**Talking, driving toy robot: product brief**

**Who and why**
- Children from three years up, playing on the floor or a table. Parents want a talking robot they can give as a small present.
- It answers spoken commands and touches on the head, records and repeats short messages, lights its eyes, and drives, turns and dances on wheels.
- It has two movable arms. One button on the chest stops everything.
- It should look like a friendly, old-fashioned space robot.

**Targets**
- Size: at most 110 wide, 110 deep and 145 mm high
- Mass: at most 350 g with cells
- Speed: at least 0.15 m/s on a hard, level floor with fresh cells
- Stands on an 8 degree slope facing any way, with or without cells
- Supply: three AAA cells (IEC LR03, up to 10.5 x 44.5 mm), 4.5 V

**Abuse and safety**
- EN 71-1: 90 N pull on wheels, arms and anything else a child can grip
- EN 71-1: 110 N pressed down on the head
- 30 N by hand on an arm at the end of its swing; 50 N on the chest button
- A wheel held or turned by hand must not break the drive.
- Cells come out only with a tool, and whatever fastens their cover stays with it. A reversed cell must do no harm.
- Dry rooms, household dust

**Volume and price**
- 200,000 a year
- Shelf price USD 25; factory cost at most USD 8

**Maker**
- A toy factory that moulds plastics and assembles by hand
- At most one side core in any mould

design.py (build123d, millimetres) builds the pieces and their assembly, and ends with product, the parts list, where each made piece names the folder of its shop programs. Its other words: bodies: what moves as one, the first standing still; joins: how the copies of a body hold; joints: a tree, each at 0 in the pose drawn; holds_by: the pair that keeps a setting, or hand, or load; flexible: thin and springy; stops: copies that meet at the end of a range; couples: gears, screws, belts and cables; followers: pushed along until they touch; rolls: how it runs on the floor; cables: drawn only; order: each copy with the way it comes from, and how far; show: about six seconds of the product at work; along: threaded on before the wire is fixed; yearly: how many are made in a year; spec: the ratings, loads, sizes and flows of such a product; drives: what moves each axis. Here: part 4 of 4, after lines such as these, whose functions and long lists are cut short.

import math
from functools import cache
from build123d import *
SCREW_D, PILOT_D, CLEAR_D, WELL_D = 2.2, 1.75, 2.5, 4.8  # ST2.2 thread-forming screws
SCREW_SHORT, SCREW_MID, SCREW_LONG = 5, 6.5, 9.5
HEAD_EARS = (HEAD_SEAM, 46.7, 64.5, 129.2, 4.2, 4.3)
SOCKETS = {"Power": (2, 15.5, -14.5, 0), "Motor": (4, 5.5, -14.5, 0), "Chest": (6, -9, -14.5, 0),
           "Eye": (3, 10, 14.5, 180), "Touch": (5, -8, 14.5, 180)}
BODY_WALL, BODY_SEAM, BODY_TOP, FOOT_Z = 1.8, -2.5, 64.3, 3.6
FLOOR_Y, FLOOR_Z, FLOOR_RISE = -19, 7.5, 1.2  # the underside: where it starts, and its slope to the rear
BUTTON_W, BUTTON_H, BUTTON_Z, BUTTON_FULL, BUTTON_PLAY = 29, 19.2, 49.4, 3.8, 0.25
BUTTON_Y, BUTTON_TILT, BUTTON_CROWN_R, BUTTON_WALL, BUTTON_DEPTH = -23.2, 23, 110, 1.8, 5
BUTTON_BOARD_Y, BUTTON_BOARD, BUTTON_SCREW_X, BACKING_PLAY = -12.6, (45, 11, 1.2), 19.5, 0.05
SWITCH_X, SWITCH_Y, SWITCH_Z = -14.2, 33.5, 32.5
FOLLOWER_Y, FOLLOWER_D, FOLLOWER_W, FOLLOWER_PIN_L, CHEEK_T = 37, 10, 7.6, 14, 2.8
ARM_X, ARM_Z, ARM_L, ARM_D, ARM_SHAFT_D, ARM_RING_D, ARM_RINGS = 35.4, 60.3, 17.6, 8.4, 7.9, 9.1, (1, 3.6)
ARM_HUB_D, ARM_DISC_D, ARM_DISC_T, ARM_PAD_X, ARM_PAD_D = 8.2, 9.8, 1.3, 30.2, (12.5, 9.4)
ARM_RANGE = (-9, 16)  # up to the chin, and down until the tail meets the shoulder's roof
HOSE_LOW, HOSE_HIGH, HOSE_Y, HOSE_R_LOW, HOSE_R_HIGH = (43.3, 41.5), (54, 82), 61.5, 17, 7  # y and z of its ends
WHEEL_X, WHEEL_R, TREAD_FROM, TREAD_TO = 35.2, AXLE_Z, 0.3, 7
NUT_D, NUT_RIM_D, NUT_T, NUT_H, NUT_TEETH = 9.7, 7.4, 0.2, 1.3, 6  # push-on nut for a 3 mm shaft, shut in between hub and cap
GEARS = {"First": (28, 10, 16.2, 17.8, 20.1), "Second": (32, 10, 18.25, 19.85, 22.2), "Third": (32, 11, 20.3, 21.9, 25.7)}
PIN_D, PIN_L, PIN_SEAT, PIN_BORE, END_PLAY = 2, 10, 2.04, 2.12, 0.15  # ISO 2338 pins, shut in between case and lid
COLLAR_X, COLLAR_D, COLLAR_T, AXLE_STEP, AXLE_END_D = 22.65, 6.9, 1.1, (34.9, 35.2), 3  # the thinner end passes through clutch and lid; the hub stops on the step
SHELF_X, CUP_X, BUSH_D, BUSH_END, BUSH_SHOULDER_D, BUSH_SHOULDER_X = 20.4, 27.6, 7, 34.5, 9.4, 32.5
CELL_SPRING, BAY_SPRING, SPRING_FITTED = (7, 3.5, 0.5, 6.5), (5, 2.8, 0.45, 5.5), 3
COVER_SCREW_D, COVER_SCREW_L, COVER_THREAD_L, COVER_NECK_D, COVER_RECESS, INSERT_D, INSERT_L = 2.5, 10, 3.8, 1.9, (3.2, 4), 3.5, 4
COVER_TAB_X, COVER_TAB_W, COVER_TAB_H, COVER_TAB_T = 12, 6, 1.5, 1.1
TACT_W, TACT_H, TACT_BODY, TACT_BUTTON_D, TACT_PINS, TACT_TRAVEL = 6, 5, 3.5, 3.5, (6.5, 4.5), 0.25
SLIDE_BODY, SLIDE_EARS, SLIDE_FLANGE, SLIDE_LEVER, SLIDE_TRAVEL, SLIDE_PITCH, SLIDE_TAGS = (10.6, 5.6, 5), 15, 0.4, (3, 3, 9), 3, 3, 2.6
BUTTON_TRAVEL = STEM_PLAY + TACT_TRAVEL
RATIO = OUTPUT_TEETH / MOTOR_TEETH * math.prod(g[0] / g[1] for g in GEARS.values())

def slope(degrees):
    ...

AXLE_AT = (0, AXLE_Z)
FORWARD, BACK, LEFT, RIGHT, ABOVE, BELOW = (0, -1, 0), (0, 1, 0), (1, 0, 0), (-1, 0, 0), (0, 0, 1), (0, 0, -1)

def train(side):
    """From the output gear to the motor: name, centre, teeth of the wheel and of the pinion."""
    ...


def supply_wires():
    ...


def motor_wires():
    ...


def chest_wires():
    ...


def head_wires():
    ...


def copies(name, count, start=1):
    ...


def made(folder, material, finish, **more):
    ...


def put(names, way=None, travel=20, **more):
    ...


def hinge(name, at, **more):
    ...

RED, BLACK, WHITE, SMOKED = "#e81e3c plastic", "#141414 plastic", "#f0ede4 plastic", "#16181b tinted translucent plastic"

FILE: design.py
HANDS = [(1, 1, "left"), (2, -1, "right")]  # number of the copies, side, word
MOTOR = "small brushed DC motor 130, 6 V, 12500 rpm, knurled shaft, built-in suppressor"
SPEAKER = "small loudspeaker 28 x 5, 8 ohm, 0.5 W"
TACT = "tactile switch 6 x 6 x 5, through-hole, 1.6 N"
SLIDE = "panel slide switch SPDT, 2 A 30 V, ears at 15 mm"
SPRING_WORDS = "conical spring {} to {}, wire {}, free length {}"
PLUG_NAMES = {"Power": "Power", "Motor": "Drive", "Chest": "Chest", "Eye": "Eye", "Touch": "Touch"}


def side_steps(k, s, word):
    """Filling and closing one gear chamber."""
    out = (s, 0, 0)
    return [put(copies("Gear pin", 3, 3 * k - 2), out), *(put(f"{name} gear-{k}", out) for name in GEARS),
            {"group": f"{word} axle", "steps": [put(f"Half axle-{k}"), *(put(f"{name}-{k}", out, 25) for name in ("Clutch spring", "Output gear", "Clutch"))]},
            put(f"@{word} axle", out), put(f"{word.title()} gear lid-1", out, 25), put(copies("Lid screw", 2, 2 * k - 1), out)]


def wheel_steps(k, s, word):
    out = (s, 0, 0)
    return [{"group": f"{word} wheel", "steps": [put(f"Wheel hub-{k}"), put(f"Wheel nut-{k}", out), put(f"Tread-{k}", out), put(f"Wheel cap-{k}", out), put(copies("Cap screw", 2, 2 * k - 1), (-s, 0, 0))]},
            put(f"@{word} wheel", out)]


product = {
    "name": "Interactive voice toy robot",
    "yearly": 200000,
    "pieces": {
        "Head front": made("head_front", "ABS", RED),
        "Head rear": made("head_rear", "ABS", RED),
        "Face panel": made("face_panel", "PC", SMOKED, set=True),
        "Eye mask": made("eye_mask", "ABS", BLACK),
        "Body front": made("body_front", "ABS", RED),
        "Body rear": made("body_rear", "ABS", RED),
        "Belly panel": made("belly_panel", "ABS", BLACK),
        "Chest button": made("chest_button", "ABS", "#2a2a2c plastic"),
        "Left arm": made("arm_left", "PA66-GF30", BLACK),
        "Right arm": made("arm_right", "PA66-GF30", BLACK),
        "Friction pad": made("friction_pad", "silicone", "black rubber"),
        "Hose": made("hose", "TPE", BLACK),
        "Hose keeper": made("hose_keeper", "ABS", BLACK),
        "Microphone lid": made("microphone_lid", "ABS", BLACK),
        "Wheel hub": made("wheel_hub", "ABS", BLACK),
        "Tread": made("tread", "TPE", "black rubber"),
        "Wheel cap": made("wheel_cap", "ABS", RED),
        "Follower": made("follower", "acetal (POM)", BLACK),
        "Left gear case": made("gear_case_left", "ABS", WHITE),
        "Right gear case": made("gear_case_right", "ABS", WHITE),
        "Left gear lid": made("gear_lid_left", "ABS", WHITE),
        "Right gear lid": made("gear_lid_right", "ABS", WHITE),
        "Motor pinion": made("motor_pinion", "acetal (POM)", WHITE),
        "First gear": made("first_gear", "acetal (POM)", WHITE),
        "Second gear": made("second_gear", "acetal (POM)", WHITE),
        "Third gear": made("third_gear", "acetal (POM)", WHITE),
        "Output gear": made("output_gear", "acetal (POM)", WHITE),
        "Clutch": made("clutch", "acetal (POM)", WHITE),
        "Clutch spring": made("clutch_spring", "spring steel", "steel"),
        "Half axle": made("half_axle", "cold-heading steel C10C", "zinc steel"),
        "Follower pin": made("follower_pin", "cold-heading steel C10C", "zinc steel"),
        "Cartridge": made("cartridge", "ABS", BLACK),
        "Battery cover": made("battery_cover", "ABS", RED),
        "Plus strap": made("plus_strap", "steel DC01", "nickel"),
        "Touch plate": made("touch_plate", "copper", "copper"),
        "Main board": made("main_board", "FR4", "green plastic"),
        "Eye board": made("eye_board", "FR4", "green plastic"),
        "Button board": made("button_board", "FR4", "green plastic"),
        **{name: {"bought": f"TAPPING {SCREW_D}x{SCREW_LONG}"} for name in ("Head screw", "Neck screw", "Shoulder screw")},
        **{f"{name} screw": {"bought": f"TAPPING {SCREW_D}x{SCREW_MID}"} for name in ("Cap", "Case", "Lid", "Keeper", "Bay", "Floor", "Button board", "Eye board", "Main board")},
        "Switch screw": {"bought": f"TAPPING {SCREW_D}x{SCREW_SHORT}"},
        "Cover screw": {"bought": f"captive pan head screw M{COVER_SCREW_D} x {COVER_SCREW_L}, thread {COVER_THREAD_L} long", "material": "steel", "finish": "zinc steel", "grams": 0.5,
                        "threads": [{"male": True, "d": COVER_SCREW_D, "pitch": 0.45, "from": (0, 0, COVER_THREAD_L - COVER_SCREW_L), "to": (0, 0, -COVER_SCREW_L)}]},
        "Cover insert": {"bought": f"INSERT M{COVER_SCREW_D}x{INSERT_L}"},
        "Wheel nut": {"bought": f"push-on nut for a {AXLE_END_D} mm shaft, {NUT_D} x {NUT_H}, holds 200 N", "material": "spring steel", "finish": "blackened steel", "grams": 0.11},
        "Cell bridge": {"bought": "AAA dual battery contact with dimple and " + SPRING_WORDS.format(*CELL_SPRING), "material": "steel", "finish": "nickel", "grams": 0.55},
        "Minus contact": {"bought": "AAA battery contact with " + SPRING_WORDS.format(*CELL_SPRING), "material": "steel", "finish": "nickel", "grams": 0.3},
        "Bay contact": {"bought": "battery contact with solder tag and " + SPRING_WORDS.format(*BAY_SPRING), "material": "phosphor bronze", "finish": "nickel", "grams": 0.27},
        "Fuse": {"bought": "radial resettable PTC fuse, holds 0.9 A, trips at 1.8 A, 16 V", "material": "PA6", "finish": "yellow plastic", "grams": 0.3},
        "Cable tie": {"bought": "cable tie 2.5 x 100, nylon, 80 N", "material": "pa66", "finish": "natural white nylon", "grams": 0.3, "flexible": True},
        "Gear pin": {"bought": f"ISO2338 {PIN_D}x{PIN_L}"},
        "Cell": {"bought": "CELL AAA", "grams": 11.5},
        "Motor": {"bought": MOTOR, "material": "steel", "finish": "zinc steel", "grams": 16.6},
        "Motor shaft": {"bought": MOTOR, "material": "steel", "finish": "steel", "grams": 0.27},
        "Speaker": {"bought": SPEAKER, "material": "steel", "finish": "blackened steel", "grams": 5.3},
        "Speaker cone": {"bought": SPEAKER, "material": "PET", "finish": BLACK, "grams": 0.16, "flexible": True},
        "Microphone": {"bought": "6 mm electret microphone with solder pads", "material": "aluminium", "finish": "aluminium", "grams": 0.25},
        "Microphone boot": {"bought": "rubber holder for a 6 x 2.7 microphone capsule", "material": "rubber", "finish": "black rubber", "grams": 0.1},
        "Tact switch": {"bought": TACT, "material": "PA6", "finish": BLACK, "grams": 0.25},
        "Tact plunger": {"bought": TACT, "material": "PA6", "finish": BLACK, "grams": 0.03},
        "Power switch": {"bought": SLIDE, "material": "steel", "finish": "nickel", "grams": 0.9},
        "Switch lever": {"bought": SLIDE, "material": "acetal (POM)", "finish": BLACK, "grams": 0.14},
        **{f"{word} socket": {"bought": f"JST PH header B{SOCKETS[name][0]}B-PH-K-S, 2 A", "material": "PA6", "finish": WHITE, "grams": 0.06 * SOCKETS[name][0]} for name, word in PLUG_NAMES.items()},
        **{f"{word} plug": {"bought": f"JST PH plug PHR-{SOCKETS[name][0]} with crimp contacts, 2 A", "material": "PA6", "finish": WHITE, "grams": 0.05 * SOCKETS[name][0]} for name, word in PLUG_NAMES.items()},
    },
    "bodies": {
        "frame": ["Body rear-1"],
        **{f"{word} wheel": [*(f"{name}-{k}" for name in ("Half axle", "Clutch", "Clutch spring", "Output gear", "Wheel hub", "Wheel nut", "Tread", "Wheel cap")), *copies("Cap screw", 2, 2 * k - 1)] for k, _, word in HANDS},
        **{f"{word} {name.lower()} gear": [f"{name} gear-{k}"] for k, _, word in HANDS for name in GEARS},
        **{f"{word} motor gear": [f"Motor shaft-{k}", f"Motor pinion-{k}"] for k, _, word in HANDS},
        **{f"{word} arm": [f"{word.title()} arm-1"] for _, _, word in HANDS},
        "follower": ["Follower-1"],
        "button": ["Chest button-1"],
        "plunger": ["Tact plunger-1"],
        "switch": ["Switch lever-1"],
    },
    "joins": [
        ["Face panel-1", "Head front-1", "stake"],
        *([pad, "Body rear-1", "clamp"] for pad in copies("Friction pad", 2)),
        ["Cover insert-1", "Body rear-1", "press"], ["Cable tie-1", "Body rear-1", "tie"],
        *([plate, "Head rear-1", "glue"] for plate in copies("Touch plate", 3)),
        ["Speaker-1", "Body front-1", "glue"], ["Microphone lid-1", "Body front-1", "glue"],
        ["Microphone boot-1", "Body front-1", "press"], ["Microphone-1", "Microphone boot-1", "press"],
        ["Tact switch-1", "Button board-1", "solder"],
        *([f"{word} socket-1", "Main board-1", "solder"] for word in PLUG_NAMES.values()),
        *([f"{word} plug-1", f"{word} socket-1", "press"] for word in PLUG_NAMES.values()),  # held by their own small detents, and pulled by hand
        ["Follower pin-1", "Belly panel-1", "press"],
        *([f"{a}-{k}", f"{b}-{k}", "press"] for k in (1, 2) for a, b in (("Motor pinion", "Motor shaft"), ("Clutch", "Half axle"), ("Wheel hub", "Half axle"), ("Wheel nut", "Half axle"))),
        *([plate, "Cartridge-1", "press"] for plate in ("Plus strap-1", "Minus contact-1", *copies("Cell bridge", 2))),
        *([plate, "Body rear-1", "press"] for plate in copies("Bay contact", 2)),
        ["Fuse-1", "Bay contact-2", "solder"],
    ],

    "joints": [
        *(hinge(f"{word} wheel", (s * WHEEL_X, *AXLE_AT)) for _, s, word in HANDS),
        *(hinge(f"{word} {name.lower()} gear", (s * SHELF_X, *at)) for _, s, word in HANDS for name, at, *_ in train(s)[1:]),
        *(hinge(f"{word} arm", (s * ARM_PAD_X, BODY_SEAM, ARM_Z), range=ARM_RANGE, holds_by=[f"Friction pad-{k}", f"{word.title()} arm-1"]) for k, s, word in HANDS),
        hinge("follower", (0, FOLLOWER_Y, FOLLOWER_D / 2)),
        {"name": "button", "type": "slide", "on": "frame", "moves": "button", "at": (0, BUTTON_Y + BUTTON_DEPTH / 2, BUTTON_Z), "axis": BACK, "range": (0, BUTTON_TRAVEL)},
        {"name": "plunger", "type": "slide", "on": "frame", "moves": "plunger", "at": (0, BUTTON_BOARD_Y - TACT_H, BUTTON_Z), "axis": BACK, "range": (0, TACT_TRAVEL)},
        {"name": "switch", "type": "slide", "on": "frame", "moves": "switch", "at": (SWITCH_X, SWITCH_Y, SWITCH_Z), "axis": LEFT, "range": (-SLIDE_TRAVEL, 0),
         "holds_by": ["Switch lever-1", "Power switch-1"]},
    ],
    "stops": [
        *({"joint": f"{word} arm", "at": at, "between": [f"{word.title()} arm-1", other]} for _, _, word in HANDS for at, other in zip(ARM_RANGE, ("Head front-1", "Body rear-1"))),
        {"joint": "button", "at": 0, "between": ["Chest button-1", "Body front-1"]},
        {"joint": "button", "at": BUTTON_TRAVEL, "between": ["Chest button-1", "Tact plunger-1"]},
        {"joint": "plunger", "at": TACT_TRAVEL, "between": ["Tact plunger-1", "Tact switch-1"]},
        *({"joint": "switch", "at": at, "between": ["Switch lever-1", "Power switch-1"]} for at in (-SLIDE_TRAVEL, 0)),
    ],
    "followers": [{"joint": "plunger", "between": ["Tact plunger-1", "Chest button-1"], "toward": -1}],
    "couples": [
        {"follows": f"{word} {b[0].lower()} gear", "drive": f"{word} wheel" if a[0] == "Output" else f"{word} {a[0].lower()} gear", "ratio": -a[2] / b[3],
         "between": [f"Motor pinion-{k}" if b[0] == "Motor" else f"{b[0]} gear-{k}", f"{a[0]} gear-{k}"]}
        for k, s, word in HANDS for a, b in zip(train(s), train(s)[1:])
    ],
    # From three cells the motor runs at 8000 rpm on a level floor (0.2 m/s), and at 6000 rpm and 0.23 A gives 0.52 mN m, of which four stages pass two thirds.
    # The clutch slips at the peak. A slope of 10 degrees asks 7 mN m and the controller's ramp of 1 m/s2 another 4. Harder braking would tip it forward,
    # so every start and stop takes 0.2 s, it backs at half speed, and it lets go of both motors as soon as their current shows that it is held up.
    "drives": [{"joint": f"{word} wheel", "by": [f"Motor-{k}", f"Motor shaft-{k}"], "rated": 0.04, "peak": 0.06, "speed": round(8000 * 6 / RATIO)} for k, _, word in HANDS],
    "rolls": {"along": FORWARD, "wheels": [["left wheel", "Tread-1"], ["right wheel", "Tread-2"], ["follower", "Follower-1"]]},
    # Rails: VBAT, 4.5 V from three AAA cells through the 0.9 A resettable fuse on the bay's plus contact and the slide switch, 0.4 A running, 0.8 A with both
    #        clutches slipping, 1.4 A at most. Cells, contacts and fuse have 0.95 ohm when fresh and 1.55 when spent, so VBAT may dip to 2.2 V;
    #        +4V, 130 mA from the MT3608 step-up converter, which works down to 2 V, for the eyes and the regulator; +3V3, 90 mA from that regulator.
    #        The slide switch cuts all three; the chest button stops any move.
    # Motors: 0.6 A each at most, from two DRV8837 bridges of 1.8 A on VBAT, through the drive plug (1, 2 left; 3, 4 right). Their shunt tells the controller of a stall.
    # Chest plug: speaker (1, 2) to the PAM8302 on VBAT, button (3, 4) to an input of the controller, microphone (screen 5, core 6, drawn as two leads) to its amplifier.
    # Eye plug: blue and green pairs of LEDs, switched by two transistors. Touch plug: one AT42QT1010 for each plate (1, 3, 5).
    "cables": [*supply_wires(), *motor_wires(), *chest_wires(), *head_wires()],
    "order": [
        put("Body rear-1"), put("Cover insert-1", BACK, 10),
        put(["Power switch-1", "Switch lever-1"], FORWARD, 50), put(copies("Switch screw", 2), FORWARD, 50),
        {"group": "plus contact", "steps": [put("Bay contact-2"), put("Fuse-1", BACK, 10)]}, put("@plus contact", ABOVE), put("Bay contact-1", ABOVE),
        {"group": "back of head", "steps": [put("Head rear-1"), put("Touch plate-1", RIGHT, 10), put("Touch plate-2", LEFT, 10), put("Touch plate-3", BELOW, 10)]},
        put("@back of head", BACK, 60), put(copies("Neck screw", 2), BACK, 55),
        put("Hose-1", BACK), put("Hose keeper-1", ABOVE, 11), put("Hose keeper-2", RIGHT, 11), put(copies("Keeper screw", 2), FORWARD, 65),
        {"group": "main board", "steps": [put("Main board-1"), put([f"{word} socket-1" for word in PLUG_NAMES.values()], FORWARD, 10)]},
        put("@main board", FORWARD, 65), put(copies("Main board screw", 4), FORWARD, 65),
        {"group": "gearbox", "steps": [
            put("Left gear case-1"),
            *(step for k, s, word in HANDS for step in (
                {"group": f"{word} motor", "steps": [put([f"Motor-{k}", f"Motor shaft-{k}"]), put(f"Motor pinion-{k}", (s, 0, 0), 10)]}, put(f"@{word} motor", RIGHT, 35))),
            put("Right gear case-1", RIGHT, 30), put(copies("Case screw", 2), LEFT, 30),
            *(step for hand in HANDS for step in side_steps(*hand))]},
        put("@gearbox", FORWARD, 60), put(copies("Friction pad", 2), FORWARD), put(["Left arm-1", "Right arm-1"], FORWARD),
        {"group": "chest", "steps": [
            put("Body front-1"), put("Chest button-1", BACK, 30),
            {"group": "button board", "steps": [put("Button board-1"), put(["Tact switch-1", "Tact plunger-1"], FORWARD, 10)]},
            put("@button board", BACK), put(copies("Button board screw", 2), BACK),
            {"group": "microphone", "steps": [put("Microphone boot-1"), put("Microphone-1", BACK, 10)]},
            {"group": "belly", "steps": [put("Belly panel-1"), put("Follower-1", BELOW), put("Follower pin-1", LEFT)]},
            put("@microphone", BACK, 30), put("Microphone lid-1", BACK, 30), put("@belly", BACK, 30), put(["Speaker-1", "Speaker cone-1"], BACK, 30)]},
        put("@chest", (0, -1, -slope(FLOOR_RISE)), 65), put(copies("Shoulder screw", 2), BACK, 55), put(copies("Bay screw", 2), BACK, 70),
        put(copies("Floor screw", 2), BELOW),
        # The head is still open at the front: the leads are plugged in and tied, the eye plug last, with the face lying beside it
        put([f"{word} plug-1" for word in PLUG_NAMES.values() if word != "Eye"], FORWARD, 25), put("Cable tie-1", in_place="tied"), put("Eye plug-1", FORWARD, 60),
        {"group": "face", "steps": [
            put("Head front-1"), put("Face panel-1", FORWARD), put("Eye mask-1", BACK, 40), put("Eye board-1", BACK, 30), put(copies("Eye board screw", 2), BACK, 35)]},
        put("@face", FORWARD, 40), put(copies("Head screw", 4), BACK, 60),
        *(step for hand in HANDS for step in wheel_steps(*hand)),
        {"group": "cartridge", "steps": [
            put("Cartridge-1"), put("Plus strap-1", BELOW), put(["Minus contact-1", *copies("Cell bridge", 2)], ABOVE), put(copies("Cell", 3), ABOVE)]},
        put("@cartridge", BACK, 65),
        {"put": ["Battery cover-1"], "path": [(0, 0, COVER_TAB_H + 0.2), (0, 20, 0)]}, put("Cover screw-1", BACK, 15),
    ],
    "show": [
        {"move": {"button": BUTTON_TRAVEL}, "seconds": 0.3}, {"move": {"button": 0}, "light": True, "seconds": 0.4},
        {"move": {"roll": 180}, "seconds": 1.5}, {"move": {"roll": 0}, "seconds": 1.5},
        {"move": {"left arm": ARM_RANGE[0], "right arm": ARM_RANGE[1]}, "seconds": 0.6},
        {"move": {"left arm": ARM_RANGE[1], "right arm": ARM_RANGE[0]}, "seconds": 0.6},
        {"move": {"left arm": 0, "right arm": 0, "roll": 80}, "seconds": 1.1},
    ],
    "spec": {
        "size": [99, 94, 130], "grams": 296, "volts": 4.5,
        "loads": [{"on": "Wheel cap-1", "newtons": 90, "way": LEFT}, {"on": "Head rear-1", "newtons": 110, "way": BELOW, "at": (0, 0, HEAD_EARS[3])},
                  {"on": "Left arm-1", "newtons": 90, "way": FORWARD, "at": (ARM_X, BODY_SEAM - ARM_L, ARM_Z)},
                  {"on": "Right arm-1", "newtons": 90, "way": RIGHT, "at": (-ARM_X, BODY_SEAM - ARM_L, ARM_Z)},
                  {"on": "Hose-1", "newtons": 90, "way": BACK, "at": (0, HOSE_Y, BODY_TOP)},
                  {"joint": "left arm", "newtons": 30}, {"joint": "button", "newtons": 50}],
    },
}
